Subject: Air-operated DN100 butterfly valves for our plant rooms

We run water, heating and light mineral oil lines and want to replace hand valves with a butterfly valve driven by compressed air. We need about 3,000 complete sets a year.

Each valve fits between EN 1092-1 PN16 weld-neck flanges, DN100: eight M16 on a 180 mm circle, 52 mm face to face (EN 558 series 20). It must shut against 16 bar from either side at 0 to 80 °C, and the body must pass a 24 bar shell test. Our fitters must be able to take off the pipe on one side while the valve stays bolted to the other.

Plant air is damp and dirty and swings between 7 and 8 bar. Control is 220 V AC. If control power fails, the valve must stay where it was. Fast closing bangs our pipes, so the speed must be adjustable on site, and so must both end positions, by at least 4 degrees each way. We will screw the electric air valve to the pipe support, up to 300 mm from the drive.

The control room needs separate open and shut contacts, rated 250 V, with two G3/4 cable entries. People on the walkway must see the position too.

We keep spares to common standards, so please use ISO 5211 between valve and drive, VDI/VDE 3845 on top of the drive (M5 at 80 x 30 mm, shaft 20 mm high) and the NAMUR pattern for its air ports (two G1/4, 24 mm apart, M5 at 32 x 24 mm).

The rooms are hosed down, so we need IP65. Nothing may stand more than 500 mm above the pipe's centre line, and one fitter has to lift the set: 15 kg at most.

The designer's answer:

**Shutting against 16 bar**

The shut disc sees 1.6 MPa over a 96 mm bore: 1.6 × π × 48² = 11.6 kN. The stem carries that into the body on both sides of the disc, 5.8 kN each. The bearings' share of the torque is small, about 11.6 kN × 0.1 × 8 mm = 9 Nm. Most of it is rubber friction at the rim. I estimate 44 to 73 Nm in all, to be measured, and design for 73.

A wafer body held by long through-bolts would be lighter, but its bolts clamp both pipes at once, so neither can come off alone. I take a lug body with eight tapped M16 holes, screwed from each side. It is sand-cast in ductile iron, lying flat, with 1.5° of draft, then machined on both faces and along the stem bore. Its thinnest ring is 8.8 mm, at the face outside the seat's recess. At 24 bar that sees about 2.4 × 60 / 8.8 = 16 MPa.

The seat is one NBR moulding, because NBR stands both oil and water. Its lips stand 1 mm proud of each face and serve as flange gaskets. A key rib and a lug hold it in the body. The disc is 0.8 mm larger in radius than the seat's bore, and its hub ends press 1.2 mm into flats around the stem.

The stem decides its own material. At the top square, 10.9 mm across, 73 Nm gives 73,000 / (0.208 × 10.9³) = 271 MPa in shear, and 316 yields well below that. At the lower journal, 13.9 mm thick, 5.8 kN acts 18.5 mm from the hub's end: 107 Nm, or about 405 MPa in bending. I choose 17-4PH aged to H1025, which yields near 1,000 MPa. The flats run out in 4 mm radii. PTFE-lined bushes sit close to the disc; the lower one carries 5,800 / (14 × 15) = 28 MPa. A slotted plate in a stem groove stops the stem from being blown out.

**Turning it with damp air**

A spring-return drive would move the valve when the air fails, and its springs would use up torque. I use a double-acting drive and a 5/2 valve with two coils, whose spool stays where the last pulse put it. Throttles in its two exhausts set the speed each way. Since it goes on the pipe support, two 10 mm hoses connect it, 535 and 595 mm long. A filter-regulator-lubricator cleans the air and holds it at 6 bar.

For the drive, one large piston with one rack would push the shaft sideways with its full force. Two opposed pistons give a pure couple. With a 75 mm bore each pushes 0.6 × 4,418 = 2,650 N. On a 21 mm pitch radius that makes 2 × 2,650 × 0.021 = 111 Nm before friction, and I expect 87 to 92 Nm at the valve. A 63 mm bore would give 79 Nm before friction and at most about 65 after it, which is too little.

The gear has 14 teeth of module 3, and a profile shift of 0.3 keeps so few teeth from being undercut. It is 49.8 mm across, so it can't pass up between the M6 holes in the drive's base, on their 50 mm circle. Gear and stop cam are therefore separate pieces that slide in along the cylinder, and the pinion shaft goes up through their squares.

The cam meets two M8 screws 17 mm either side of the axis. At 6 bar a screw takes 111 / 0.017 = 6.5 kN, and about 5.4 kN of that reaches the upper bearing. A plain acetal bush, 16.4 mm long between its chamfers, carries it at about 16 MPa. With a stop screwed in by 5°, the edge of its tip meets the rounded inner corner of the cam's face, and the force passes only about 10 mm from the axis. Without friction at that edge, this makes about 11 kN on the screw and 28 MPa in the bush. The air keeps that load on while the valve stands, so the bush's creep has to be worked out before release; if it is too much, the bush must be bronze.

At the valve joint I use ISO 5211 F05 with an 11 mm square. The drive has a 17 mm socket and both F05 and F07 holes, and a steel sleeve fills the difference between the squares. Four low-head M6 screws of class 010.9, at 9 kN each, hold 4 × 9,000 × 0.15 × 0.025 = 135 Nm by friction.

**Showing the position in a hosed-down room**

A sealed box on the VDI/VDE 3845 deck holds two changeover microswitches, one for each end of travel. Their cams sit on 88 splines, so each is set in steps of about 4°. Above the lid a red shell with two printed quarters turns under a black mask and a clear dome.

The air unit is about 170 mm tall. On top of the box it would break the 500 mm limit, so it hangs on an upright beside the box. This makes the box's left side useless for cables, and the entries go to the right and the rear.

**Making 3,000 a year**

The actuator housing has the same section from end to end, so I extrude it. The air gallery to the far ends comes with the profile. Caps, pistons, box base and lid have pockets, bosses and teeth, and are die-cast with draft and then machined where fits and threads need it. Aluminium here also helps the mass. Shafts are turned, brackets are laser-cut and bent, and the small plastic pieces are moulded, except the upper bearing, which is turned because it can have no draft. Bushes, O-rings, screws, switches, terminal strip, air unit, air shut-off and solenoid valve are bought.

In the valve the bushes go in from the top, lowest first, each onto its own shoulder. The seat is folded in, then come disc, stem and retainer. In the actuator, bearing, cam and gear go in along the bore, the shaft goes up through them, and both pistons mesh at once. The caps and stop screws follow. The actuator is bolted on with both halves shut. The wired box follows on its bracket, then lid, dome, air unit and hoses.

**Check against the brief**

- Flanges, 52 mm face to face: met. The seat's lip is 120 mm across, too small for slip-on flanges, so the valve suits weld-neck flanges only.
- One pipe off, valve still bolted: missed as yet. The tapped lugs allow it, but whether the seat holds line pressure with that side open is to be tested. A stray pulse could also swing the disc onto a fitter's hand or let hot water out, so a ball valve at the air unit's outlet shuts off the air and takes a padlock. It vents the line behind it. The spool joins one side of the drive to that line and the other to an exhaust, so both sides empty. Then only friction holds the disc, so before release the set also needs a lock that holds the shaft shut without air. Where it grips and what torque it must hold have to be worked out, and the model doesn't have it.
- Tight at 16 bar both ways, 0 to 80 °C: to be tested. The 24 bar shell test is also to be run; the calculated stress is low.
- Torque: 87 Nm expected against 73 Nm needed, to be tested.
- Air at 7 to 8 bar: met, regulated to 6. The regulator's knob goes to 9, and it must never be set above 6. With 8 bar and a jammed disc, the gross 148 Nm exceeds the flange's 135 Nm of grip. Friction in the drive should keep the joint just below slipping. That is too little to rely on, so the knob has a key lock, and we lock it at 6 bar before dispatch. The drive's gross 111 Nm then stays below both the grip and the 125 Nm that ISO 5211 allows on F05.
- 220 V AC control: met, both coils are made for it.
- Stays put without power: met at either end of travel while there is air. A stroke under way runs on to its end, and the buyer has yet to say whether that will do. Without air only friction holds the disc.
- Adjustable speed: met; the times are to be tested.
- End positions: met, 5° each way. At the open end of that adjustment the pistons still clear the caps by about 0.2 mm, and at the shut end they clear each other by about 0.3 mm.
- Air valve 300 mm away: met, with about 200 mm of the shorter hose left for bends.
- Separate contacts at 250 V, two G3/4 entries: met.
- Visible position: met from the right, but the air unit hides part of the left-hand window. We must ask on which side the walkway runs; the drive can be bolted on a quarter or half a turn round.
- ISO 5211, VDI/VDE 3845 and NAMUR: met, with F05 at the joint, M5 at 80 × 30 mm round a shaft 20 mm high, and two G1/4 ports 24 mm apart with M5 at 32 × 24 mm. An actuator with another square needs another sleeve.
- IP65: to be tested. The coils set this limit.
- Height: met, 444 mm to the top of the regulator's knob.
- Mass: about 13 kg by estimate without the shaft lock, to be weighed with it.

One nuisance remains in service. The air unit's hanger bolt overhangs the box lid. To lift the lid, the fitter runs the nut out to the bolt's end and pushes the bolt back together with the air unit, and the lid then passes with about 1 mm to spare.

design.py (build123d, millimetres) builds the pieces and their assembly, and ends with product, the parts list, where each made piece names the folder of its shop programs. Its other words: bodies: what moves as one, the first standing still; joins: how the copies of a body hold; joints: a tree, each at 0 in the pose drawn; after: joints that move first; holds_by: the pair that keeps a setting, or hand, or load; stops: copies that meet at the end of a range; couples: gears, screws, belts and cables; followers: pushed along until they touch; order: each copy with the way it comes from, and how far; show: about six seconds of the product at work; stands: false if it is held, hung or bolted down; mounted: what a wall, door or bench holds; yearly: how many are made in a year; spec: the ratings, loads, sizes and flows of such a product; harnesses: wires and cables with their ends, holds and runs, cut to length. Part 1 of 3:

FILE: design.py
"""Lug butterfly valve DN100 PN16 with a double-acting rack-and-pinion actuator, switch box, air unit and solenoid valve."""
from math import asin, atan2, cos, degrees, hypot, pi, radians, sin, tan

from build123d import *


CUT, KEEP = Mode.SUBTRACT, Mode.INTERSECT
DRAFT = 1.5
TRAVEL = 90
EDGE, SINK = 0.3, 0.5  # chamfers on cut edges, and in the mouths of open tapped holes
PLAY, BUSH_PLAY, SQUARE_PLAY, TIGHT = 0.05, 0.09, 0.1, 0.04  # running fits, shafts in bushes that close by 0.03, drive squares, pressed bushes
G14, G14_PITCH = 13.16, 1.337  # ISO 228 G1/4
G34, G34_PITCH = 26.44, 1.814  # ISO 228 G3/4

# Valve body: pipe along its z, stem along its y
PCD, LUGS, LUG_THREAD = 180, 8, 16  # EN 1092-1 PN16 DN100; the seat seals on weld-neck flanges, type 11
FACE = 26  # EN 558 series 20: 52 between faces
LUG_R, LUG_FACE, RING_R, FACE_R, WEB_FACE = 18, 23.5, 72, 69, 21
NECK_D, PAD_W, PAD_FACE = 38, 23, 20
FLANGE_D, FLANGE_TOP, FLANGE_T, FLANGE_ROUND = 75, 168.5, 13.5, 2
F05, F07, RECESS_D, RECESS = 50, 70, 35, 3  # ISO 5211
CENTRING_BORE, CENTRING_H = 30, 2 * RECESS - 0.3
SPOT_D, SPOT_AT, SPOT_H = 50, 44.8, 5  # seats of the flange screws
RIB_R, RIB_FACE = 54, 21
KEY_R, KEY_W, KEY_LUG = 55.5, 8, (33, 0)  # a key rib holds the seat, and a lug on it lines up the stem holes
# The stem's bore narrows in steps (diameter, floor), so that each bush goes in from the top and stops on a shoulder
BUSH_SEATS, BUSH_LEADS, BUSH_L = [(20, 144.5), (18, 57), (16, -71)], [(18.5, 73), (16.5, -56), (14.5, -74)], 15
RETAINER_D, RETAINER_T, RETAINER_SCREWS = 33, 2, [(13, 0), (-13, 0)]
# Seat, disc, stem
BORE_R, SEAT_R, SEAT_FACE = 48, 60, 27
SQUEEZE, HUB_SQUEEZE, STEM_SQUEEZE = 0.8, 1.2, 0.5  # of the seat by rim, hub and stem
DISC_R, RIM_T, RIM_ROUND, DISC_T, HUB_D, HUB_END = BORE_R + SQUEEZE, 5, 1.5, 13, 25, 45
STEM_D, FOOT_D, STEM_END, RUN_OUT = 16, 14, -73, 4
DRIVE_AF, DRIVE_TOP, GROOVE_D, STEM_SEAL = 14.2, -10, 13, 150
SQUARE_D, SQUARE_AF, SQUARE_H = 14, 11, 16  # ISO 5211 square 11
SOCKET_D, SOCKET_AF, SOCKET_H = 22, 17, 20  # ISO 5211 square 17
RETAINER_Z = FLANGE_TOP - RECESS - 5  # its screws' heads stay under the recess

# Actuator: sizes from the middle of its bore
BORE, HALF, BULGE_R = 75, 72, 42
FRONT, BACK, BOTTOM, SHOULDER, TOP, DECK = -37, 42, -48, 43.5, 52, 24
MOUTH_R, MOUTH_L = 38.25, 2  # lead-in for the pistons' O-rings
SOLE, SOLE_HALF = BOTTOM - 2.5, 32  # raised ISO 5211 face
HUMP, PORT_PAD, PORT_XS, PORT_Z, PORT_DEPTH = 51, 57, (12, -12), -21, 15  # NAMUR pad, ports A and B
PASSAGES, PASSAGE_D = [(PORT_XS[0], PORT_Z + 3.5, 30), (PORT_XS[1], PORT_Z - 3.5, 36)], 4  # x, z and end: A to the bore, B to the gallery
PAD_SCREWS = [(x, PORT_Z + z) for x in PORT_XS for z in (-16, 16)]
DECK_X, DECK_Y = 40, 15  # VDI/VDE 3845: M5 at 80 x 30
CAP_SCREWS = [(y, z) for y in (-30.5, 30.5) for z in (-35, 35)]
CAP_T, CAP_H, BOSS_R = 10, 26, 35.5
GALLERY, GALLERY_D = (36, -25.5), 5  # carries port B's air to both ends
SEAL_R, SEAL_CORD, SEAL_DEPTH = 39.4, 1.8, 1.4
MODULE, TEETH, SHIFT, GEAR_HALF, GEAR_HUB, BACKLASH = 3, 14, 0.3, 13, 31, 0.15  # 111 Nm at 6 bar before friction
PITCH_R = MODULE * TEETH / 2
DATUM_R = PITCH_R + SHIFT * MODULE
STROKE = PITCH_R * radians(TRAVEL)
LOW_BORE, JOURNAL_D, LAND_GAP, LEAD_IN = 32, 20, 0.2, 0.6  # the steel stays LAND_GAP off the aluminium
TOP_BORE = JOURNAL_D - 2 * PLAY + 2 * LAND_GAP
CAM_Z, CAM_T, CAM_SEAT, CAM_AF, CAM_HUB, CAM_R = 19, 9, 26, 21, 16.5, 24
BEARING_D, BEARING_TOP, BEARING_PLAY = 25, 46, 0.05  # the bush stands snug in its seat and centres the pinion against the stops' side load
TOP_LEAD, TOP_LEAD_ANGLE = 2, 15  # ISO 3601-2 lead-in for the upper O-ring
TOP_MOUTH = TOP_BORE + 2 * TOP_LEAD * tan(radians(TOP_LEAD_ANGLE))
BEARING_L = BEARING_TOP - CAM_Z - CAM_T - 0.2
STOP_X, STOP_Y, STOP_Z, STOP_PITCH, STOP_SEAL = 17, 12, CAM_Z + CAM_T / 2, 1.25, 12.2  # the O-ring overfills its cone and is wedged into the thread
PINION_END, PINION_TOP, PINION_AF, PINION_FLAT, SLOT = SOLE + 0.5, TOP + 20, 16, TOP + 8, 4  # VDI/VDE 3845 shaft
PILOT_D, PILOT_H = 17.5, 24
# Grooves are (start, width, root radius)
LOW_BAND, LOW_SEAL = (-46.3, 4.15, 14.45), (-41, 2.65, 14.35)
TOP_SEAL, CLIP, GEAR_RELIEF = (48, 2.65, 8.6), (TOP + 2.5, 1.3, 9.5), (-GEAR_HALF, 1.3, 12.6)
SKIRT, YOKE, LAND_END, CROWN_IN, CROWN, PISTON_R = 23.5, 27.5, 37, 41, 45.5, 37.3
PISTON_BAND, PISTON_SEAL = (25, 4.15, 36), (31, 4.15, 35)
RACK_END, RACK_HALF, RACK_BACK, CHEEK_Y, RIB_END, RIB_HALF, FLUTE = -37, 19, -31, -16.5, -19.5, 10, 2.4
SHOE_X, SHOE_L, SHOE_Y = -6.5, 16, -35
PUCK_D, PUCK_TOP = 44, TOP + 29

# Brackets: heights from the actuator's deck
SHEET, BEND_R, STRAP_W = 2, 1.5, 54
BRIDGE_X, BRIDGE_TOP, BRIDGE_END, BRIDGE_HOLE = 30.5, 38, 4, 26
FOOT_END, FOOT_TOP, FOOT_SLOT, LINK_Y, LINK_ZS = 70.5, 31, 25, 20, (20, 10.5)
UPRIGHT_X, UPRIGHT_END, UPRIGHT_TOP, UPRIGHT_T, UPRIGHT_R = -75, -34, 156, 3, 2.5
HANG_Y, HANG_Z, HANG_SLOT, SPARE_ZS = 6.5, 138, (123, 145), (14, 32)

# Switch box: heights from the joint of base and lid
BOX_R, BOX_IN, BOX_FLOOR, BOX_FEET, WALL = 64, 55, -24.5, -38, 4.5
SPIGOT_R, SPIGOT_H, SPIGOT_PLAY, LID_SEAL = 59.5, 10, 0.15, (4, 2.65, 57.85)
EAVES, LID_TOP, LID_TOP_R = 44, 64, 37.5
ENTRY_Y, ENTRY_Z, ENTRY_R, ENTRY_THREAD, ENTRY_CORE = -35, -19, 18, 17, 23.6
REAR_FACE = 80  # the second entry is at the back, clear of the air unit
EAR_D, EAR_UP, EAR_DOWN, EAR_SEAT = 21, 19, -15.5, 12
CAPTIVE_THREAD, EAR_WEB = 9, 9.3  # a loosened lid screw hangs under the ear's tapped web
EARS = [(49.5, -60), (22, 69), (-22, 69), (-49.5, -60)]
EARTH = (60, 11, -18)
INNER_EARTH = (41, -13, -14)  # takes the earth core of the signal cable
SHAFT_D, SHAFT_AF, SPINDLE_D, SPINDLE_AF = 12, 10, 10, 6
BASE_BUSH, LID_BUSH = (16, -33, -13), (14, LID_TOP - 15, LID_TOP)  # outside, from, to
TRIP_R, TRIP_T, TRIP_WEB, TRIP_LIFT = 14, 9.5, 4.5, 3.5  # a lifted cam stops on the other, still under its roller
LOBE_R, DWELL, RAMP = 17, 20, 13
HUB_FLANGE, SPLINES, SPLINE_R, SPLINE_H = 1.5, 88, 11, 2.4
HUB_Z, SPINDLE_FLAT, SHAFT_TOP, CHISEL = 1, LID_TOP + 8, LID_TOP + 25, 1
HUB_TOP = HUB_Z + 2 * (HUB_FLANGE + TRIP_T) + TRIP_LIFT
SHAFT_GROOVES = [(-34.5, 1.15, 4.5), (-24, 2, 4.8), (-12.95, 1.15, 4.5), (HUB_TOP + 0.05, 1.1, 4), (56, 2, 3.8)]
SWITCH_X, SWITCH_END, SWITCH_T = 24, 24, 10.3
SWITCH_ZS = [(HUB_Z + HUB_TOP + side * SWITCH_T) / 2 for side in (-1, 1)]
LEVER_PIVOT, ROLLER_R, LEVER_SWING = (25.5, 20), 2.4, 6.7  # the lobe presses the roller 2.3; the switch has tripped by 1.6
SWITCH_HOLES, SWITCH_LUGS = [(26.8, -1), (37.1, 21.2)], (36, 31.5, 27)  # miniature switch, holes 22.2 x 10.3
STRIP_Y, STRIP_Z, STRIP_X, STRIP_PITCH = -25, -10, 30, 6.35  # its free side faces the cable trough
DOME_R, DOME_SINK, DOME_PCD, DOME_SEAL, PEGS = 32.5, -1, 80, (33.75, 2, 1.2), [(side * 29.3, 0) for side in (1, -1)]
MASK_R, SHELL, FLAG_PLAY = DOME_R - 2.4, 1.6, 0.5
FLAG_R = MASK_R - SHELL - FLAG_PLAY  # mask and lid keep the indicator centred while the lid is off
GATE_FLAT = MASK_R - 0.5  # at the mask's back; it keeps the gate's stub off the dome
PLATE_AT, PLATE_R, PLATE_T, PLATE_W, PLATE_ROLL, PLATE_LAND = 42, 53.5, 0.5, 14, 87, 0.6
PLATE_ARC, PLATE_SPREAD, RIVET_SPREAD = 68, 22, 18
TAG_T, TAG_L = 0.8, 13

# Places in the product
AXIS_Z = PCD / 2 * cos(pi / LUGS) + LUG_R
ACTUATOR_Z = AXIS_Z + FLANGE_TOP - SOLE
DECK_Z = ACTUATOR_Z + TOP
BOX_Z = DECK_Z + BRIDGE_TOP - BOX_FEET
TANG_END, TANG_H = ACTUATOR_Z + PINION_TOP - SLOT + 0.7 - BOX_Z, 5
AIR_AT, AIR_PITCH = (-101, 12, DECK_Z + 105), 55
SOLENOID_AT, SOLENOID_TURN, HOSE_D = (86, 155, 14), -13.5, 10


def polar(r, angle):
    return r * cos(radians(angle)), r * sin(radians(angle))


def circle_of(d, n=4):
    """Holes on a circle, straddling the centre lines."""
    return [polar(d / 2, 360 * (k + 0.5) / n) for k in range(n)]


def outline(points, mode=Mode.ADD):
    """A polygon in the open sketch; a third number rounds that corner."""
    with BuildSketch() as shape:
        Polygon(*[p[:2] for p in points], align=None)
        for x, y, r in (p for p in points if len(p) == 3):
            fillet(shape.vertices().sort_by_distance((x, y, 0))[0], r)
    add(shape.sketch, mode=mode)


def turned(points, plane=Plane.XZ, mode=Mode.ADD, arc=360):
    """Revolves (radius, height) points about the plane's y axis."""
    with BuildSketch(plane) as section:
        outline(points)
    revolve(section.sketch, Axis(plane.origin, plane.y_dir), arc, mode=mode)


def turned_at(points, at, plane, mode):
    """The same turned feature at several places on a plane."""
    with BuildPart() as feature:
        turned(points)
    add([plane.location * Pos(*p) * feature.part for p in at], mode=mode)


def drafted(sketch, start, end, taper=0, plane=Plane.XY, mode=Mode.ADD):
    """Extrudes a sketch along the plane's normal; it narrows from start to end."""
    with BuildPart() as prism:
        extrude(sketch, abs(end - start))
        if taper:
            draft([f for f in prism.faces() if abs(f.normal_at().Z) < 0.5], Plane.XY, taper)
    solid = prism.part if end > start else prism.part.mirror(Plane.XY)
    add(plane.offset(start).location * solid, mode=mode)


def rod(d, start, end, at=((0, 0),), plane=Plane.XY, taper=0, mode=Mode.ADD):
    """Round bosses or holes along the plane's normal; they narrow from start to end."""
    tip = d / 2 - abs(end - start) * tan(radians(taper))
    turned_at([(0, start), (d / 2, start), (tip, end), (0, end)], at, plane, mode)


def drilled(d, depth, at, plane, tap=None):
    """Blind holes into the plane, with the drill's point; tap is the thread's diameter and depth."""
    mouth = [(tap[0] / 2, 0), (tap[0] / 2, -tap[1]), (d / 2, -tap[1])] if tap else [(d / 2, 0)]
    turned_at([(0, 0), *mouth, (d / 2, -depth), (0, -depth - 0.3 * d)], at, plane, CUT)


def countersunk(d, at, plane):
    """Chamfers the mouths of holes that go into the plane."""
    rod(d + 2 * SINK, 0, -2 * SINK, at, plane, 45, CUT)


def flatted(d, across_x, across_y, start, end, taper=0, mode=Mode.ADD):
    """A round with two or four flats, along z."""
    with BuildSketch() as section:
        Circle(d / 2)
        Rectangle(across_x, across_y or 2 * d, mode=KEEP)
    drafted(section.sketch, start, end, taper, mode=mode)


def grooved(grooves, plane=Plane.XZ):
    for start, width, root in grooves:
        turned([(root, start), (root + 3, start), (root + 3, start + width), (root, start + width)], plane, CUT)


def hexagon(af, start, end, plane=Plane.XY, mode=Mode.ADD):
    with BuildSketch(plane.offset(start)) as section:
        RegularPolygon(af / 2, 6, major_radius=False)
    extrude(section.sketch, end - start, mode=mode)


def block(xs, ys, zs, r=0, taper=0, mode=Mode.ADD):
    """A box between limits, its upright edges rounded; it narrows from zs[0] to zs[1]."""
    with BuildSketch() as plan:
        outline([(xs[i], ys[k], r)[:3 if r else 2] for i, k in ((0, 0), (1, 0), (1, 1), (0, 1))])
    drafted(plan.sketch, *zs, taper, mode=mode)


def cupola(r, floor, mode=Mode.ADD):
    """The part of a sphere about the dome's centre that lies above floor."""
    with BuildSketch(Plane.XZ) as section:
        with Locations((0, DOME_SINK)):
            Circle(r)
        outline([(0, floor), (2 * r, floor), (2 * r, 2 * r), (0, 2 * r)], KEEP)
    revolve(section.sketch, Axis.Z, mode=mode)


UP_Y = Plane((0, 0, 0), (1, 0, 0), (0, 1, 0))  # looks along +y


# ---------------------------------------------------------------- valve

def body_casting():
    with BuildPart() as casting:
        with BuildSketch() as star:
            Circle(RING_R)
            with BuildSketch(mode=Mode.PRIVATE) as lug:
                Circle(LUG_R)
                x, y = polar(LUG_R, 85)
                outline([(x, y), (x - 30, y + 30 * x / y), (x - 30, -y - 30 * x / y), (x, -y)])
            with PolarLocations(PCD / 2, LUGS, 180 / LUGS):
                add(lug.sketch)
            fillet([v for v in star.vertices() if abs(hypot(v.X, v.Y) - RING_R) < 0.01 and abs(v.Y) > 1], 4)
        extrude(amount=LUG_FACE, taper=DRAFT)
        fillet(casting.edges().group_by(Axis.Z)[-1], 2)
        turned([(0, LUG_FACE - 1), (FACE_R + 2, LUG_FACE - 1), (FACE_R, LUG_FACE + 0.5, 2), (FACE_R - 0.2, FACE), (0, FACE)])
        with BuildSketch():  # the web that holds the lower bearing
            outline([(-34, -60), (-34, -100), (0, -98.5, 200), (34, -100), (34, -60)])
        extrude(amount=WEB_FACE, taper=DRAFT)
        block((-24, 24), (SEAT_R, 89), (0, PAD_FACE - 1), taper=DRAFT)
        mirror(about=Plane.XY)
        with BuildSketch(UP_Y.offset(SEAT_R)):
            Circle(NECK_D / 2)
            RectangleRounded(PAD_W, 2 * PAD_FACE, 2)
        extrude(amount=FLANGE_TOP - FLANGE_T - SEAT_R)
        under = FLANGE_TOP - FLANGE_T
        turned([(0, under - 3.5), (FLANGE_D / 2, under - 1, 2), (FLANGE_D / 2, FLANGE_TOP), (0, FLANGE_TOP)], Plane.XY)
    return casting.part


def seat_pocket():
    """Half of the section that body and seat share, from the middle outward."""
    return [(KEY_R, KEY_W / 2), (RIB_R, KEY_W / 2), (RIB_R, RIB_FACE), (SEAT_R, RIB_FACE)]


def both_sides(points):
    return points + [(p[0], -p[1], *p[2:]) for p in reversed(points)]


def make_body():
    with BuildPart() as body:
        add(body_casting())
        fillet(body.edges().group_by(Axis.Y)[-1], FLANGE_ROUND)
        turned(both_sides([*seat_pocket(), (SEAT_R, FACE), (0, FACE)]), mode=CUT)
        rod(SPOT_D, -KEY_W / 2, KEY_W / 2, [KEY_LUG], mode=CUT)
        rod(LUG_THREAD, -FACE, FACE, circle_of(PCD, LUGS), mode=CUT)
        for side in (Plane.XY, Plane.YX):
            countersunk(LUG_THREAD, circle_of(PCD, LUGS), side.offset(LUG_FACE))
        for d, floor in BUSH_SEATS + BUSH_LEADS:
            rod(d, floor, FLANGE_TOP, plane=UP_Y, mode=CUT)
        rod(RECESS_D, FLANGE_TOP - RECESS, FLANGE_TOP, plane=UP_Y, mode=CUT)
        rod(RETAINER_D, RETAINER_Z, FLANGE_TOP, plane=UP_Y, mode=CUT)
        drilled(2.5, 9, RETAINER_SCREWS, UP_Y.offset(RETAINER_Z), (3, 7.5))
        under = FLANGE_TOP - FLANGE_T
        rod(6.6, under, FLANGE_TOP, circle_of(F05), UP_Y, mode=CUT)
        rod(SPOT_D, under - SPOT_H, under, circle_of(2 * SPOT_AT), UP_Y, mode=CUT)
    return body.part


def make_seat():
    with BuildPart() as seat:
        rod(SPOT_D, -KEY_W / 2, KEY_W / 2, [KEY_LUG])
        rod(2 * RIB_R, -FACE, FACE, mode=CUT)
        turned(both_sides([*seat_pocket(), (SEAT_R, SEAT_FACE, 1), (BORE_R, SEAT_FACE, 2.5)]))
        for plane in (UP_Y, Plane.XZ):  # flats seal on the disc's hub, which rides up their slopes as it goes in
            turned_at([(0, HUB_END - HUB_SQUEEZE), (20, HUB_END - HUB_SQUEEZE, 2), (24, BORE_R + 0.2), (0, BORE_R + 0.2)], [(0, 0)], plane, Mode.ADD)
        rod(STEM_D - 2 * STEM_SQUEEZE, 0, SEAT_R, plane=UP_Y, mode=CUT)
        rod(FOOT_D - 2 * STEM_SQUEEZE, 0, SEAT_R, plane=Plane.XZ, mode=CUT)
    return seat.part


DISC_FACE = [(DISC_R - 4, RIM_T / 2), (DISC_R - 9, RIM_T / 2 + 2), (8, DISC_T / 2), (0, DISC_T / 2)]


def hub_section(across):
    """The hub, blended into a length of the rim."""
    with BuildSketch() as section:
        Circle(HUB_D / 2)
        Rectangle(RIM_T, across)
        fillet([v for v in section.vertices() if 1 < abs(v.Y) < HUB_D / 2], 3)
    return section.sketch


def make_disc():
    with BuildPart() as rounded:  # the rim's round runs on over both ends of the hub
        extrude(hub_section(2 * SEAT_R), HUB_END, both=True)
        fillet(rounded.edges().filter_by(Plane.XY).filter_by(lambda edge: abs(edge.center().Z) > 1), RIM_ROUND)
        Box(2 * HUB_D, 2 * SEAT_R, 2 * (HUB_END - RIM_ROUND))
    with BuildPart() as disc:
        turned(both_sides([(DISC_R, RIM_T / 2, RIM_ROUND), *DISC_FACE]), Plane.YX)
        extrude(hub_section(HUB_D + 5), HUB_END, both=True)
        add(rounded.part, mode=KEEP)
        rod(STEM_D, DRIVE_TOP, HUB_END, mode=CUT)
        flatted(STEM_D, DRIVE_AF, DRIVE_AF, -HUB_END, DRIVE_TOP, mode=CUT)
    return disc.part


def stem_profile():
    r, foot, top = (STEM_D - BUSH_PLAY) / 2, (FOOT_D - BUSH_PLAY) / 2, FLANGE_TOP + SQUARE_H
    return [(foot - 1, STEM_END), (foot, STEM_END + 2), (foot, 1 - HUB_END), (r, 3 - HUB_END), (r, FLANGE_TOP - 1),
            (SQUARE_D / 2 - PLAY, FLANGE_TOP), (SQUARE_D / 2 - PLAY, top - 1), (SQUARE_D / 2 - 1, top)]


STEM_GROOVES = [(STEM_SEAL, 2.65, 6.35), (RETAINER_Z - 0.25, RETAINER_T + 0.5, GROOVE_D / 2)]
STEM_FLATS = [(DRIVE_AF - SQUARE_PLAY, -HUB_END, DRIVE_TOP + 1), (SQUARE_AF - SQUARE_PLAY, FLANGE_TOP, FLANGE_TOP + SQUARE_H)]  # across, from, to


def make_stem():
    with BuildPart() as stem:
        turned([(0, STEM_END), *stem_profile(), (0, FLANGE_TOP + SQUARE_H)])
        grooved(STEM_GROOVES)
        for af, start, end in STEM_FLATS:  # they run out in a radius, which spares the seat and leaves no notch
            with BuildSketch(Plane.XZ, Plane.YZ):
                with Locations(*[(side * (af + STEM_D) / 2, (start + end) / 2) for side in (1, -1)]):
                    RectangleRounded(STEM_D, end - start + 2 * RUN_OUT, RUN_OUT)
            extrude(amount=STEM_D, both=True, mode=CUT)
    return stem.part


def make_retainer():
    with BuildPart() as retainer:
        with BuildSketch() as plate:
            Circle(RETAINER_D / 2 - 0.15)
            with Locations((0, 15)):
                SlotCenterToCenter(30, GROOVE_D + 0.4, rotation=90, mode=CUT)
            fillet(plate.vertices().group_by(Axis.Y)[-1], 1.5)
        extrude(amount=RETAINER_T)
        rod(3.4, 0, RETAINER_T, RETAINER_SCREWS, mode=CUT)
    return retainer.part


def make_adapter():
    with BuildPart() as adapter:
        flatted(SOCKET_D - 0.4, SOCKET_AF - SQUARE_PLAY, SOCKET_AF - SQUARE_PLAY, 0, SOCKET_H - 1)
        flatted(SQUARE_D, SQUARE_AF, SQUARE_AF, 0, SOCKET_H, mode=CUT)
    return adapter.part


def turned_bush(bore, outside, high, edge):
    with BuildPart() as bush:
        rod(outside, 0, high)
        rod(bore, 0, high, mode=CUT)
        chamfer(bush.edges().filter_by(GeomType.CIRCLE), edge)
    return bush.part


CENTRING_RING = (CENTRING_BORE, RECESS_D - PLAY, CENTRING_H, 0.3)
UPPER_BEARING = (JOURNAL_D, BEARING_D - BEARING_PLAY, BEARING_L, 0.7)


def make_centring_ring():
    return turned_bush(*CENTRING_RING)


# ---------------------------------------------------------------- actuator

def housing_outline():
    """What the extrusion and the caps share: x toward the back, y up."""
    with BuildSketch() as section:
        outline([(FRONT, BOTTOM, 1.5), (BACK - 3, BOTTOM, 1.5), (BACK, -42, 1.5), (HUMP, -42, 1.5), (HUMP, 4, 1.5), (BACK, 10, 3),
                 (BACK, SHOULDER, 4), (DECK + 1, SHOULDER, 3), (DECK, TOP, 3), (-DECK, TOP, 3), (-DECK - 1, SHOULDER, 3), (FRONT, SHOULDER, 4)])
        Circle(BULGE_R)
        fillet([v for v in section.vertices() if abs(v.X - FRONT) < 0.01 and abs(v.Y) < 25], 8)
    return section.sketch


def extrusion_outline():
    with BuildSketch() as section:
        add(housing_outline())
        outline([(-SOLE_HALF - 2, BOTTOM), (-SOLE_HALF, SOLE, 1), (SOLE_HALF, SOLE, 1), (SOLE_HALF + 2, BOTTOM)])
        outline([(HUMP - 2, -42), (PORT_PAD, -42, 1.5), (PORT_PAD, 0, 1.5), (HUMP - 3, 6)])
    return section.sketch


def make_housing():
    sole, pad = Plane.YX.offset(-SOLE), UP_Y.offset(PORT_PAD)
    with BuildPart() as housing:
        with BuildSketch(Plane.YZ):
            add(extrusion_outline())
            with Locations(GALLERY):
                Circle(GALLERY_D / 2, mode=CUT)
        extrude(amount=HALF, both=True)
        chamfer([edge for end in housing.faces().filter_by(Axis.X) for edge in end.outer_wire().edges()], EDGE)
        turned(both_sides([(BORE / 2, HALF - MOUTH_L), (MOUTH_R, HALF), (0, HALF)]), Plane.YX, CUT)
        for end in (Plane.YZ, Plane.YZ.rotated((0, 0, 180))):
            drilled(5, 18.5, CAP_SCREWS, end.offset(HALF), (6, 16.5))
        rod(LOW_BORE, SOLE, 0, mode=CUT)
        rod(RECESS_D, SOLE, SOLE + RECESS, mode=CUT)
        rod(LOW_BORE + 2 * LEAD_IN, SOLE + RECESS, SOLE + RECESS + 2, taper=30, mode=CUT)  # lead-in for the pinion's O-ring
        rod(BEARING_D, 0, BEARING_TOP, mode=CUT)
        turned([(0, BEARING_TOP), (TOP_MOUTH / 2, BEARING_TOP), (TOP_BORE / 2, BEARING_TOP + TOP_LEAD), (TOP_BORE / 2, TOP), (0, TOP)], mode=CUT)
        rod(5, 0, -13, circle_of(F05), sole, mode=CUT)
        rod(6, 0, -11.5, circle_of(F05), sole, mode=CUT)
        drilled(6.8, 15, circle_of(F07), sole, (8, 13))
        countersunk(8, circle_of(F07), sole)
        drilled(4.2, 12, [(x, y) for x in (-DECK_X, DECK_X) for y in (-DECK_Y, DECK_Y)], Plane.XY.offset(TOP), (5, 10.5))
        ports, pad_screws = [(x, -PORT_Z) for x in PORT_XS], [(x, -z) for x, z in PAD_SCREWS]
        drilled(4.2, 12, pad_screws, pad, (5, 10.5))
        countersunk(5, pad_screws, pad)
        rod(G14, 0, -12.5, ports, pad, mode=CUT)
        rod(11.8, 0, -PORT_DEPTH, ports, pad, mode=CUT)
        for x, z, end in PASSAGES:
            rod(PASSAGE_D, PORT_PAD, end, [(x, -z)], UP_Y, mode=CUT)
        stops = [(x, -STOP_Z) for x in (-STOP_X, STOP_X)]
        rod(8, BACK, STOP_Y, stops, UP_Y, mode=CUT)
        rod(STOP_SEAL, BACK, BACK - 3, stops, UP_Y, 45, CUT)
    return housing.part


GALLERY_R, GALLERY_ANGLE = hypot(*GALLERY), degrees(atan2(GALLERY[1], GALLERY[0]))


def keyhole(grow):
    """The line of the cap's seal round bore and gallery, moved outward by grow."""
    with BuildSketch() as shape:
        Circle(SEAL_R + grow)
        with Locations((GALLERY_R - 10, 0)):
            SlotCenterToCenter(20, 8.6 + 2 * grow)
        fillet([v for v in shape.vertices() if abs(hypot(v.X, v.Y) - SEAL_R - grow) < 0.01], 3 - grow)
    return shape.sketch.rotate(Axis.Z, GALLERY_ANGLE)


CAP_POCKETS = [  # they keep the walls even
    [(-21.5, 49.5), (-24, 35.7), (-12, 40.6), (0, 42.5), (12, 40.6), (24, 35.7), (21.5, 49.5)],
    *[[(side * x, y) for x, y in ((34.5, -45.7), (5, -45.7), (5, -42.5), (23.5, -36.5), (26, -41.5), (34.5, -41.5))] for side in (1, -1)],
    [(42.5, 4), (48.7, 1.5), (48.7, -39.7), (37, -39.7), (37, -33), (43.3, -29), (43.3, -22), (39.7, -16), (42.5, -6)],
    [(39.7, 15), (39.7, 40.5), (36.8, 40.5), (36.8, 31), (32, 28.3)]]


def make_right_cap():
    with BuildPart() as cap:
        drafted(housing_outline(), 0, CAP_T, 2)
        fillet(cap.edges().group_by(Axis.Z)[-1], 1)
        with BuildSketch(Plane.YZ):  # steps along deck and sole
            outline([(SHOULDER - 1, CAP_T), (SHOULDER, CAP_T - 1.5), (TOP + 1, CAP_T - 2.5), (TOP + 1, CAP_T)])
            outline([(BOTTOM + 5, CAP_T), (BOTTOM - 1, CAP_T), (BOTTOM - 1, CAP_T - 2.5), (BOTTOM + 4, CAP_T - 1.5)])
        extrude(amount=PORT_PAD, both=True, mode=CUT)
        turned([(0, CAP_T - 1), (BOSS_R + 1.5, CAP_T - 1), (BOSS_R + 1.5, CAP_T), (BOSS_R, CAP_T, 1), (BOSS_R - 1.5, CAP_H - 2.5, 1.5), (14, CAP_H, 200), (0, CAP_H)])
        rod(8, CAP_T - 1, CAP_T + 7, [(0, BOSS_R - 1)], taper=8)
        turned([(0, 0), (36, 0), (35.7, 5, 1), (31.2, 9.5, 2), (30, CAP_H - 6.3, 2), (14, CAP_H - 4, 150), (0, CAP_H - 4)], mode=CUT)
        with BuildSketch():
            add(keyhole(1.1))
            add(keyhole(-1.1), mode=CUT)
        extrude(amount=SEAL_DEPTH, mode=CUT)
        with BuildSketch():  # air channel from the gallery
            SlotCenterPoint(polar(GALLERY_R - 8, GALLERY_ANGLE), GALLERY, 4)
        extrude(amount=4, taper=5, mode=CUT)
        for corners in CAP_POCKETS:
            with BuildSketch() as pocket:
                outline([(x, y, 0.9) for x, y in corners])
            drafted(pocket.sketch, 0, 5, 4.5, mode=CUT)
        rod(7.6, 0, CAP_T, CAP_SCREWS, taper=3, mode=CUT)
    return cap.part


def make_left_cap():
    return mirror(make_right_cap(), Plane.XY)


def make_cap_seal():
    path = keyhole(0).wire()
    with BuildPart() as seal:
        with BuildSketch(Plane(path @ 0, (0, 0, 1), path % 0)):
            Circle(SEAL_CORD / 2)
        sweep(path=path)
    return seal.part


def piston_casting():
    pitch, tip, root = pi * MODULE, MODULE - DATUM_R, -DATUM_R - 1.25 * MODULE
    wide, narrow = (pitch / 4 + BACKLASH / 2 + h * MODULE * tan(radians(20)) for h in (1, -1.25))
    with BuildPart() as channel:  # the gear runs between two cheeks, which stiffen the rack and tie its teeth
        with BuildSketch():
            outline([(RACK_END - 1, tip), (1.5 * pitch, tip), (CROWN, tip + 1), (CROWN, 1), (RACK_END - 1, 1)])
            with Locations(*[(k * pitch, 0) for k in range(-4, 2)]):
                outline([(-wide, tip), (-narrow, root, 1.1), (narrow, root, 1.1), (wide, tip)])
        extrude(amount=RACK_HALF, both=True)
        with BuildSketch(mode=Mode.PRIVATE) as plan:
            outline(both_sides([(RACK_END - 3, GEAR_HALF + 1.3), (SKIRT - 3, GEAR_HALF + 1.3), (CROWN + 2, GEAR_HALF)]))
        drafted(plan.sketch, 1, root - 1, 2, UP_Y, KEEP)
    with BuildPart() as piston:
        with BuildSketch(mode=Mode.PRIVATE) as rack:  # two ribs carry the guide
            outline(both_sides([(RACK_BACK, FLUTE / 2), (-40, FLUTE / 2), (-40, RIB_HALF), (RACK_BACK, RIB_HALF), (RACK_BACK, RIB_HALF + FLUTE), (-40, RIB_HALF + FLUTE),
                                (-40, RACK_HALF), (root - 2, RACK_HALF), (0, RACK_HALF - 0.7)]))
        drafted(rack.sketch, CROWN_IN + 1, RACK_END, 1, Plane.YZ)
        # Its end dips under the other piston's skirt
        turned([(0, RACK_END), (30.3, RACK_END), (32.7, RACK_END + 5), (32.9, RIB_END), (36.2, RIB_END + 2.5), (37, YOKE), (37, LAND_END - 1), (0, LAND_END - 1)], Plane.YX, KEEP)
        with BuildSketch():
            outline([(RACK_END - 1, CHEEK_Y - 0.7), (6.5, CHEEK_Y, 16), (YOKE, -2), (CROWN, -1), (CROWN, 1), (RACK_END - 1, 1)])
        extrude(amount=RACK_HALF + 1, both=True, mode=CUT)
        add(channel.part, mode=CUT)
        turned([(0, CROWN_IN), (31, CROWN_IN, 1.5), (33.3, 36, 1.5), (33.7, SKIRT), (PISTON_R, SKIRT), (PISTON_R, LAND_END - 0.5), (PISTON_R - 0.5, LAND_END),
                (35.5, LAND_END), (35.2, CROWN - 4), (31.2, CROWN), (0, CROWN)], Plane.YX)  # the crown runs on into the cap
        with BuildSketch(mode=Mode.PRIVATE) as yoke:  # a heel and two webs spread the rack's moment over the crown
            Circle(34.5)
            outline(both_sides([(tip + 1.5, 12.3, 2), (0, 12.3, 5), (14, RACK_HALF, 5), (40, RACK_HALF), (40, RACK_HALF + 5), (11, RACK_HALF + 5, 10),
                                (-1, RACK_HALF + 0.7, 5), (-40, RACK_HALF + 0.7)]), KEEP)
        drafted(yoke.sketch, CROWN_IN + 0.5, YOKE, 2.5, Plane.YZ)
        block((SKIRT, YOKE + 1), (-34, RACK_BACK + 1), (-14, 14))  # the flutes end at the skirt
        with BuildSketch(mode=Mode.PRIVATE) as hollow:
            outline([(-21.5, -15, 2), (-27.7, -15, 2), (-32, 0, 25), (-27.7, 15, 2), (-21.5, 15, 2)])
        drafted(hollow.sketch, CROWN, SKIRT + 3, 3, Plane.YZ, CUT)
        with BuildSketch(mode=Mode.PRIVATE) as dimple:
            outline(both_sides([(16, 12, 2), (22, 12, 2)]))
        drafted(dimple.sketch, tip + 1, root - 1, 5, UP_Y, CUT)
    return piston.part


def make_piston():
    with BuildPart() as piston:
        add(piston_casting())
        grooved([PISTON_BAND, PISTON_SEAL], Plane.YX)
        block((SHOE_X - SHOE_L / 2, SHOE_X + SHOE_L / 2), (-BORE / 2, SHOE_Y), (-12, 12), mode=CUT)
    return piston.part


def make_guide():
    with BuildPart() as guide:
        with BuildSketch(Plane.YZ.offset(SHOE_X)):
            Circle(BORE / 2 - PLAY)
            outline([(-BORE, -9), (SHOE_Y, -9), (SHOE_Y, 9), (-BORE, 9)], KEEP)
            with Locations((SHOE_Y + 1, 0)):
                Rectangle(2, FLUTE + 1)
        extrude(amount=SHOE_L / 2 - 0.1, both=True)
    return guide.part


def pinion_profile():
    nose, low, seat, top = CENTRING_BORE / 2 - 0.5, LOW_BORE / 2 - LAND_GAP, CAM_SEAT / 2 - PLAY, JOURNAL_D / 2 - PLAY
    return [(nose, PINION_END), (nose, SOLE + RECESS + 0.2), (low, SOLE + RECESS + 0.2), (low, -GEAR_HALF), (seat, -GEAR_HALF),
            (seat, CAM_Z + CAM_T), (top, CAM_Z + CAM_T), (top, PINION_TOP - 1), (top - 0.5, PINION_TOP)]


def gear_outline():
    """Involute teeth, 20 degrees."""
    base, root, tip = PITCH_R * cos(radians(20)), DATUM_R - 1.25 * MODULE, DATUM_R + MODULE

    def involute(r):
        roll = (max(r * r / base / base - 1, 0)) ** 0.5
        return degrees(roll - atan2(roll, 1))

    half = degrees((MODULE * (pi / 2 + 2 * SHIFT * tan(radians(20))) - BACKLASH) / 2 / PITCH_R) + involute(PITCH_R)
    flank = [polar(r, half - involute(r)) for r in (base + (tip - base) * (k / 5) ** 1.5 for k in range(6))]
    with BuildSketch() as tooth:
        with BuildLine():
            Polyline((0, 0), flank[0])
            Spline(*flank)
            mirror(about=Plane.XZ)
            ThreePointArc(flank[-1], (tip, 0), (flank[-1][0], -flank[-1][1]))
        make_face()
    with BuildSketch() as gear:
        Circle(root)
        with PolarLocations(0, TEETH):
            add(tooth.sketch)
        fillet([v for v in gear.vertices() if abs(hypot(v.X, v.Y) - root) < 0.01], 0.3 * MODULE)
    return gear.sketch


def make_gear():
    """It is too large to pass between the F05 holes, so it goes in along the cylinder, like the stop cam."""
    with BuildPart() as gear:
        extrude(gear_outline(), GEAR_HALF, both=True)
        rod(GEAR_HUB, GEAR_HALF, CAM_Z)
        flatted(CAM_SEAT, CAM_AF + SQUARE_PLAY, CAM_AF + SQUARE_PLAY, -GEAR_HALF, CAM_Z, mode=CUT)
    return gear.part


def make_pinion():
    with BuildPart() as pinion:
        turned([(0, PINION_END), *pinion_profile(), (0, PINION_TOP)])
        grooved([LOW_BAND, LOW_SEAL, TOP_SEAL, CLIP, GEAR_RELIEF])
        drilled(5, 16, [(0, 0)], Plane.XY.offset(PINION_TOP), (6, 14))
        drilled(PILOT_D, PILOT_H, [(0, 0)], Plane.YX.offset(-PINION_END))
        flatted(SOCKET_D, SOCKET_AF, SOCKET_AF, PINION_END, PINION_END + SOCKET_H, mode=CUT)
        with BuildSketch(Plane.XY.offset(-GEAR_HALF)):
            Circle(CAM_SEAT)
            Rectangle(CAM_AF, CAM_AF, mode=CUT)
        extrude(amount=GEAR_HALF + CAM_Z + CAM_T, mode=CUT)
        for xs in ((PINION_AF / 2, 12), (-12, -PINION_AF / 2)):
            block(xs, (-12, 12), (PINION_FLAT, PINION_TOP), mode=CUT)
        block((-SLOT / 2, SLOT / 2), (-12, 12), (PINION_TOP - SLOT, PINION_TOP), mode=CUT)
    return pinion.part


def make_stop_cam():
    with BuildPart() as cam:
        with BuildSketch() as plate:
            Circle(CAM_R)
            outline([(STOP_Y, STOP_Y), (-30, STOP_Y), (-30, -30), (STOP_Y, -30)], KEEP)
            outline([(0, 0), (30, 0), (30, 30), (0, 30)], CUT)
            Circle(CAM_HUB)
            for at, r in ((CAM_HUB, 7.2), (CAM_R, 1)):
                fillet([v for v in plate.vertices() if abs(max(v.X, v.Y) - STOP_Y) + abs(hypot(v.X, v.Y) - at) < 0.01], r)
        extrude(amount=CAM_T)
        flatted(CAM_SEAT, CAM_AF + SQUARE_PLAY, CAM_AF + SQUARE_PLAY, 0, CAM_T, mode=CUT)
    return cam.part


def make_upper_bearing():
    return turned_bush(*UPPER_BEARING)


def make_puck():
    with BuildPart() as puck:
        r, low = PUCK_D / 2, TOP + 1.5
        turned([(0, PUCK_TOP), (r - 1, PUCK_TOP, 2), (r - 0.6, low + 9.5), (r - 0.2, low + 9.5), (r, low), (r - 2, low), (r - 2.8, PUCK_TOP - 2, 1),
                (12, PUCK_TOP - 2, 0.5), (11.7, PINION_FLAT), (0, PINION_FLAT)])
        flatted(JOURNAL_D + 0.25, PINION_AF + 0.3, None, PINION_FLAT, PUCK_TOP - 2, 0.6, CUT)
        rod(SHAFT_D + 1, PINION_TOP, PUCK_TOP, mode=CUT)
    return puck.part


# ---------------------------------------------------------------- brackets

def strap(points):
    """A bent strip across y, from its section in x and z."""
    with BuildSketch(Plane.XZ) as section:
        outline(points)
    extrude(section.sketch, STRAP_W / 2, both=True)


def make_bridge():
    with BuildPart() as bridge:
        x, z = BRIDGE_X, BRIDGE_TOP
        strap([(x, BRIDGE_END), (x, z, BEND_R + SHEET), (-x, z, BEND_R + SHEET), (-x, BRIDGE_END), (SHEET - x, BRIDGE_END),
               (SHEET - x, z - SHEET, BEND_R), (x - SHEET, z - SHEET, BEND_R), (x - SHEET, BRIDGE_END)])
        fillet(bridge.edges().filter_by(Axis.X).group_by(Axis.Z)[0], 2)
        rod(BRIDGE_HOLE, z - SHEET, z, mode=CUT)
        rod(6.6, z - SHEET, z, circle_of(F05), mode=CUT)
        rod(5.5, -x, x, [(y, LINK_ZS[0]) for y in (-LINK_Y, LINK_Y)], Plane.YZ, mode=CUT)
    return bridge.part


def make_foot():
    with BuildPart() as foot:
        x = BRIDGE_X
        strap([(x, 0, BEND_R + SHEET), (FOOT_END, 0), (FOOT_END, SHEET), (x + SHEET, SHEET, BEND_R), (x + SHEET, FOOT_TOP), (x, FOOT_TOP)])
        fillet(foot.edges().filter_by(Axis.X).group_by(Axis.Z)[-1] + foot.edges().filter_by(Axis.Z).group_by(Axis.X)[-1], 2)
        with BuildSketch():  # the slots take both 80 x 30 and 130 x 30
            with Locations(*[(DECK_X + FOOT_SLOT / 2, y) for y in (-DECK_Y, DECK_Y)]):
                SlotCenterToCenter(FOOT_SLOT, 5.5)
        extrude(amount=SHEET, mode=CUT)
        rod(5.5, x, x + SHEET, [(y, z) for y in (-LINK_Y, LINK_Y) for z in LINK_ZS], Plane.YZ, mode=CUT)
    return foot.part


def make_upright():
    with BuildPart() as upright:
        x, t = UPRIGHT_X, UPRIGHT_T
        strap([(x, SHEET, UPRIGHT_R + t), (UPRIGHT_END, SHEET), (UPRIGHT_END, SHEET + t), (x + t, SHEET + t, UPRIGHT_R), (x + t, UPRIGHT_TOP), (x, UPRIGHT_TOP)])
        fillet(upright.edges().filter_by(Axis.X).group_by(Axis.Z)[-1] + upright.edges().filter_by(Axis.Z).group_by(Axis.X)[-1], 2)
        rod(5.5, SHEET, SHEET + t, [(-DECK_X, y) for y in (-DECK_Y, DECK_Y)], mode=CUT)
        with BuildSketch(Plane.YZ.offset(x)):
            with Locations(*[(y, sum(HANG_SLOT) / 2) for y in (-HANG_Y, HANG_Y)]):
                SlotCenterToCenter(HANG_SLOT[1] - HANG_SLOT[0], 6.6, rotation=90)
            with Locations(*[(y, z) for y in (-HANG_Y, HANG_Y) for z in SPARE_ZS]):
                Circle(2.75)
        extrude(amount=t, mode=CUT)
    return upright.part


# ---------------------------------------------------------------- switch box

def ears(height, rim, rear_web):
    """The four screw bosses with their webs, and the rim between the front pair."""
    for x, y in EARS:
        with BuildSketch() as plan:
            with Locations((x, y)):
                Circle(EAR_D / 2)
            with Locations((0.87 * x, 0.87 * y)):
                Rectangle(20, 7 if y < 0 else rear_web, rotation=degrees(atan2(y, x)))
        drafted(plan.sketch, 0, height, DRAFT)
    block((-EARS[0][0], EARS[0][0]), (-62.5, -40), (0, rim), taper=2.5)


def corner_pockets(depth):
    """They core the joint's front corners out."""
    for side in (1, -1):
        for corners in (((60.5, -24), (60.5, -50), (41, -50)), ((37, -53), (37, -59.5), (24, -59.5))):
            with BuildSketch() as pocket:
                outline([(side * x, y, 1.2) for x, y in corners])
            drafted(pocket.sketch, 0, depth, 5, mode=CUT)


def switch_posts():
    """Place and top of each post in the base."""
    return [((side * x, y), z - SWITCH_T / 2) for side, z in zip((1, -1), SWITCH_ZS) for x, y in SWITCH_HOLES] + [((x, STRIP_Y), STRIP_Z) for x in (-STRIP_X, STRIP_X)]


def post(at, start, top, mode=Mode.ADD):
    rod(7 + 2 * (top - start) * tan(radians(2)), start, top, [at], taper=2, mode=mode)


# Planes on the trough's two ends and on the rear entry, looking out
TROUGH_ENDS = [Plane((side * BOX_R, ENTRY_Y, ENTRY_Z), (0, side, 0), (side, 0, 0)) for side in (1, -1)]
ENTRY_FACES = [TROUGH_ENDS[0], Plane((0, REAR_FACE, ENTRY_Z), (-1, 0, 0), (0, 1, 0))]


def trough(r, face, length, top):
    """A round-bottomed channel behind a cable entry."""
    y, z = polar(r, -2)
    lean = (top - ENTRY_Z - z) * tan(radians(2))
    with BuildSketch(face) as section:
        with BuildLine():
            ThreePointArc((-y, z), (0, -r), (y, z))
            Polyline((y, z), (y + lean, top - ENTRY_Z), (-y - lean, top - ENTRY_Z), (-y, z))
        make_face()
    extrude(section.sketch, -length)


def entry_cores():
    """Both entries are cored through the wall; the trough's left end, behind the air unit, stays blind."""
    cores = []
    for face, r in zip([*ENTRY_FACES, TROUGH_ENDS[1]], (BOX_IN - 4, BOX_IN - 4, BOX_IN + 4)):
        with BuildPart() as core:
            rod(ENTRY_CORE, 0, -44, plane=face, taper=DRAFT)
            rod(2 * r, BOX_FEET, 0, mode=CUT)
        cores.append(core.part)
    return cores


def base_room():
    with BuildPart() as room:
        trough(ENTRY_R - 4, ENTRY_FACES[0], 2 * BOX_R, -10)
        trough(ENTRY_R - 4, ENTRY_FACES[1], 32, -10)
        rod(2 * BOX_R, BOX_FLOOR, SPIGOT_H + 1)
        rod(2 * BOX_IN, SPIGOT_H + 1, BOX_FEET, taper=DRAFT, mode=KEEP)
        rod(24, BOX_FLOOR - 2, BASE_BUSH[2] + 0.5, taper=3, mode=CUT)
        for at, top in switch_posts():
            post(at, BOX_FEET, top, CUT)
        rod(13, BOX_FEET, BOX_FLOOR + 6, circle_of(F05), taper=3, mode=CUT)
        rod(10, BOX_FEET, INNER_EARTH[2], [INNER_EARTH[:2]], taper=2, mode=CUT)
        block((47.5, 56), (EARTH[1] - 3.8, EARTH[1] + 3.8), (BOX_FLOOR - 2, EARTH[2] + 3.5), 2, 2.5, CUT)
    return room.part


def base_casting():
    with BuildPart() as casting:
        turned([(0, BOX_FLOOR - WALL), (BOX_R - 6, BOX_FLOOR - WALL, 6), (BOX_R - 5, -5.5, 1), (BOX_R - 0.3, -5.5, 1), (BOX_R, 0), (0, 0)])
        ears(EAR_DOWN, -5, 7)
        turned_at([(4.8, EAR_DOWN), (8, EAR_DOWN), (7.5, -5.8), (5.3, -5.8)], EARS, Plane.XY, CUT)  # cored from below
        trough(ENTRY_R, ENTRY_FACES[0], 2 * BOX_R, 0)
        trough(ENTRY_R, ENTRY_FACES[1], 36, 0)
        block((-7, 7), (-66.5, -50), (0, -22), 2, DRAFT)
        block((-4.3, 4.3), (-63.8, -59), (-22, -6), 1.2, 2, CUT)  # cored from below
        with BuildSketch(Plane.YZ.offset(50)):  # pad for the earth screw
            outline([(-8, 0), (-7, -26, 3), (17, -26, 3), (18, 0)])
        extrude(amount=EARTH[0] - 50)
        rod(2 * SPIGOT_R - SPIGOT_PLAY, 0, SPIGOT_H)
        rod(13.5, BOX_FLOOR, BOX_FEET, circle_of(F05), taper=3)
        rod(24, BOX_FLOOR, BASE_BUSH[1], taper=3)
        add(base_room(), mode=CUT)
        add(entry_cores(), mode=CUT)
        for at, top in switch_posts()[2:4]:  # the upper switch's posts rise past the spigot
            post(at, SPIGOT_H, top)
        corner_pockets(-3.5)
        for side in (1, -1):
            for corners in (((35.5, -50.8), (60.5, -50.8), (60.5, -46), (40.5, -46)), ((57, -24), (61, -24), (61, -19.5), (58, -19.5)),
                            ((11, 60.5), (15.8, 60), (15.8, 77), (11, 77))):
                with BuildSketch() as pocket:
                    outline([(side * x, y, 1.1) for x, y in corners])
                drafted(pocket.sketch, 0, -9.5, 3.5, mode=CUT)
    return casting.part


def make_box_base():
    with BuildPart() as base:
        add(base_casting())
        rod(BASE_BUSH[0], BOX_FEET, 0, mode=CUT)
        rod(24, BASE_BUSH[2], BASE_BUSH[2] + 1, mode=CUT)
        rod(6, EAR_DOWN, 0, EARS, mode=CUT)
        grooved([LID_SEAL])
        for face in ENTRY_FACES:
            rod(G34, 0, -ENTRY_THREAD, plane=face, mode=CUT)
            rod(24.5, 0, -ENTRY_THREAD - 3, plane=face, mode=CUT)
        drilled(5, 15.5, circle_of(F05), Plane.YX.offset(-BOX_FEET), (6, 14))
        for at, top in switch_posts():
            drilled(2.5, 8.5, [at], Plane.XY.offset(top), (3, 7))
        drilled(3.3, 9.5, [EARTH[1:]], Plane.YZ.offset(EARTH[0]), (4, 8))
        drilled(3.3, 10, [INNER_EARTH[:2]], Plane.XY.offset(INNER_EARTH[2]), (4, 8.5))
    return base.part


ROOF = degrees(atan2(LID_TOP - EAVES, BOX_R - 1 - LID_TOP_R))
ON_ROOF = Rot(0, 0, PLATE_AT) * Pos(PLATE_R, 0, LID_TOP - (PLATE_R - LID_TOP_R) * tan(radians(ROOF))) * Rot(0, ROOF, 90) * Pos(0, 0, PLATE_LAND)


def plate_point(angle, out=0):
    """A point of the rating plate, seen square to the roof: so many degrees along its arc, and so far down the slope."""
    u, v = polar(PLATE_ARC + out, angle)
    return v, PLATE_ARC - u

def plate_outline(point=plate_point):
    inner, outer = ([point(side * PLATE_SPREAD, out) for side in (-1, 0, 1)] for out in (-PLATE_W / 2, PLATE_W / 2))
    with BuildSketch() as shape:
        with BuildLine():
            ThreePointArc(*inner)
            ThreePointArc(*outer)
            Line(inner[0], outer[0])
            Line(inner[2], outer[2])
        make_face()
        fillet(shape.vertices(), 2)
    return shape.sketch


def rivet_seats():
    """On the rating plate, in its own frame."""
    return [Pos(0, y, -PLATE_ROLL) * Rot(0, degrees(asin(x / PLATE_ROLL)), 0) * Pos(0, 0, PLATE_ROLL + PLATE_T) for x, y in map(plate_point, (-RIVET_SPREAD, RIVET_SPREAD))]


def rivet_planes():
    return [Plane(ON_ROOF * seat) for seat in rivet_seats()]


def make_rating_plate():
    with BuildPart() as plate:
        rod(2 * (PLATE_ROLL + PLATE_T), -PLATE_W, PLATE_W, [(0, PLATE_ROLL)], UP_Y)
        rod(2 * PLATE_ROLL, -PLATE_W, PLATE_W, [(0, PLATE_ROLL)], UP_Y, mode=CUT)
        extrude(plate_outline(), PLATE_W, both=True, mode=KEEP)
        for seat in rivet_seats():
            rod(2.8, -1, 1, plane=Plane(seat), mode=CUT)
    return plate.part


def plate_land():
    with BuildPart() as land:
        turned([(PLATE_R - 8, EAVES), (PLATE_R + 7, EAVES), (PLATE_R + 5.5, LID_TOP), (PLATE_R - 6.5, LID_TOP)], Plane.XZ.rotated((0, 0, PLATE_AT - 31)), arc=62)
        rod(2 * PLATE_ROLL, -30, 30, [(0, PLATE_ROLL)], Plane(ON_ROOF * UP_Y.location), mode=KEEP)
    return land.part


def lid_room():
    with BuildPart() as room:
        turned([(0, -1), (SPIGOT_R - 0.4, -1), (SPIGOT_R - 1.7, EAVES - 1.5, 3), (LID_TOP_R - 1.5, LID_TOP - WALL, 3), (0, LID_TOP - WALL)])
        block((-4, 4), (-57.5, -30), (EAVES - 6, LID_TOP - 9), 2, 2.5)
        rod(22, LID_TOP, LID_BUSH[1], taper=3, mode=CUT)
        rod(11, LID_TOP, LID_TOP - 14, circle_of(DOME_PCD), taper=3, mode=CUT)
        rod(9, LID_TOP, EAVES, [tuple(plane.offset(-3).origin)[:2] for plane in rivet_planes()], taper=3, mode=CUT)
    return room.part


def lid_casting():
    with BuildPart() as casting:
        turned([(0, 0), (BOX_R, 0), (BOX_R - 1, EAVES, 5), (LID_TOP_R, LID_TOP, 2), (0, LID_TOP)])
        ears(EAR_UP, 8.5, 14)
        block((-BOX_R, BOX_R), (ENTRY_Y - ENTRY_R - 0.5, ENTRY_Y + ENTRY_R + 3), (0, 9), 3, 2)
        block((EARS[2][0], EARS[1][0]), (50, REAR_FACE), (0, 4), 3, 2)  # covers the rear entry
        block((-8, 8), (-66.5, -30), (0, LID_TOP - 4.5), 6, 1)
        rod(15.5, EAVES + 4, LID_TOP, circle_of(DOME_PCD), taper=2)
        add(plate_land())
        add(lid_room(), mode=CUT)
        corner_pockets(5)
        rod(12, EAR_UP, EAR_SEAT, EARS, taper=3.5, mode=CUT)
        rod(7.7, 0, EAR_WEB, EARS, taper=3, mode=CUT)
    return casting.part


def make_box_lid():
    with BuildPart() as lid:
        add(lid_casting())
        turned([(0, 0), (SPIGOT_R + 0.6, 0), (SPIGOT_R, 1), (SPIGOT_R, SPIGOT_H + 1), (0, SPIGOT_H + 1)], mode=CUT)
        rod(*LID_BUSH, mode=CUT)
        rod(6, EAR_WEB, EAR_SEAT, EARS, mode=CUT)
        r, width, depth = DOME_SEAL
        turned([(r - width / 2, LID_TOP), (r - width / 2, LID_TOP - depth), (r + width / 2, LID_TOP - depth), (r + width / 2, LID_TOP)], mode=CUT)
        drilled(3.3, 10, circle_of(DOME_PCD), Plane.XY.offset(LID_TOP), (4, 8.5))
        drilled(1.8, 2.3, PEGS, Plane.XY.offset(LID_TOP))
        for plane in rivet_planes():
            drilled(2.5, 3.2, [(0, 0)], plane)
    return lid.part


def shaft_profile():
    r, top = (SHAFT_D - BUSH_PLAY) / 2, (SPINDLE_D - BUSH_PLAY) / 2
    return [(r - 0.5, TANG_END), (r, TANG_END + 1), (r, HUB_TOP - 0.5), (top, HUB_TOP - 0.5), (top, SHAFT_TOP - 1), (top - 0.5, SHAFT_TOP)]


SHAFT_FLATS = [(SLOT - 0.1, TANG_END, TANG_END + TANG_H), (SHAFT_AF, HUB_Z, HUB_TOP), (SPINDLE_AF, SPINDLE_FLAT, SHAFT_TOP)]  # across, from, to


def make_box_shaft():
    with BuildPart() as shaft:
        turned([(0, TANG_END), *shaft_profile(), (0, SHAFT_TOP)])
        grooved(SHAFT_GROOVES)
        for af, start, end in SHAFT_FLATS:
            for xs in ((af / 2, SHAFT_D), (-SHAFT_D, -af / 2)):
                block(xs, (-SHAFT_D, SHAFT_D), (start, end), mode=CUT)
        with BuildSketch(Plane.XZ):  # the chisel tip finds the indicator's socket
            outline([(CHISEL / 2, SHAFT_TOP), (CHISEL / 2 + 3, SHAFT_TOP - 3 / tan(radians(30))), (CHISEL / 2 + 3, SHAFT_TOP)])
            mirror(about=Plane.YZ)
        extrude(amount=SHAFT_D, both=True, mode=CUT)
    return shaft.part


def splines(grow, start, mode):
    with BuildSketch(Plane.XY.offset(start)) as star:
        outline([polar(SPLINE_R + grow + 0.7 * (k % 2), 180 * k / SPLINES) for k in range(2 * SPLINES)])
    extrude(star.sketch, SPLINE_H + grow, mode=mode)


def make_cam_hub():
    top = HUB_FLANGE + SPLINE_H
    with BuildPart() as hub:
        rod(2 * TRIP_R - 1, 0, HUB_FLANGE)
        splines(0, HUB_FLANGE, Mode.ADD)
        turned([(7.9, HUB_FLANGE), (9.5, HUB_FLANGE), (9.6, top), (7.8, top)], mode=CUT)
        flatted(SHAFT_D + 0.1, SHAFT_AF + 0.15, None, 0, top, 0.6, CUT)
    return hub.part
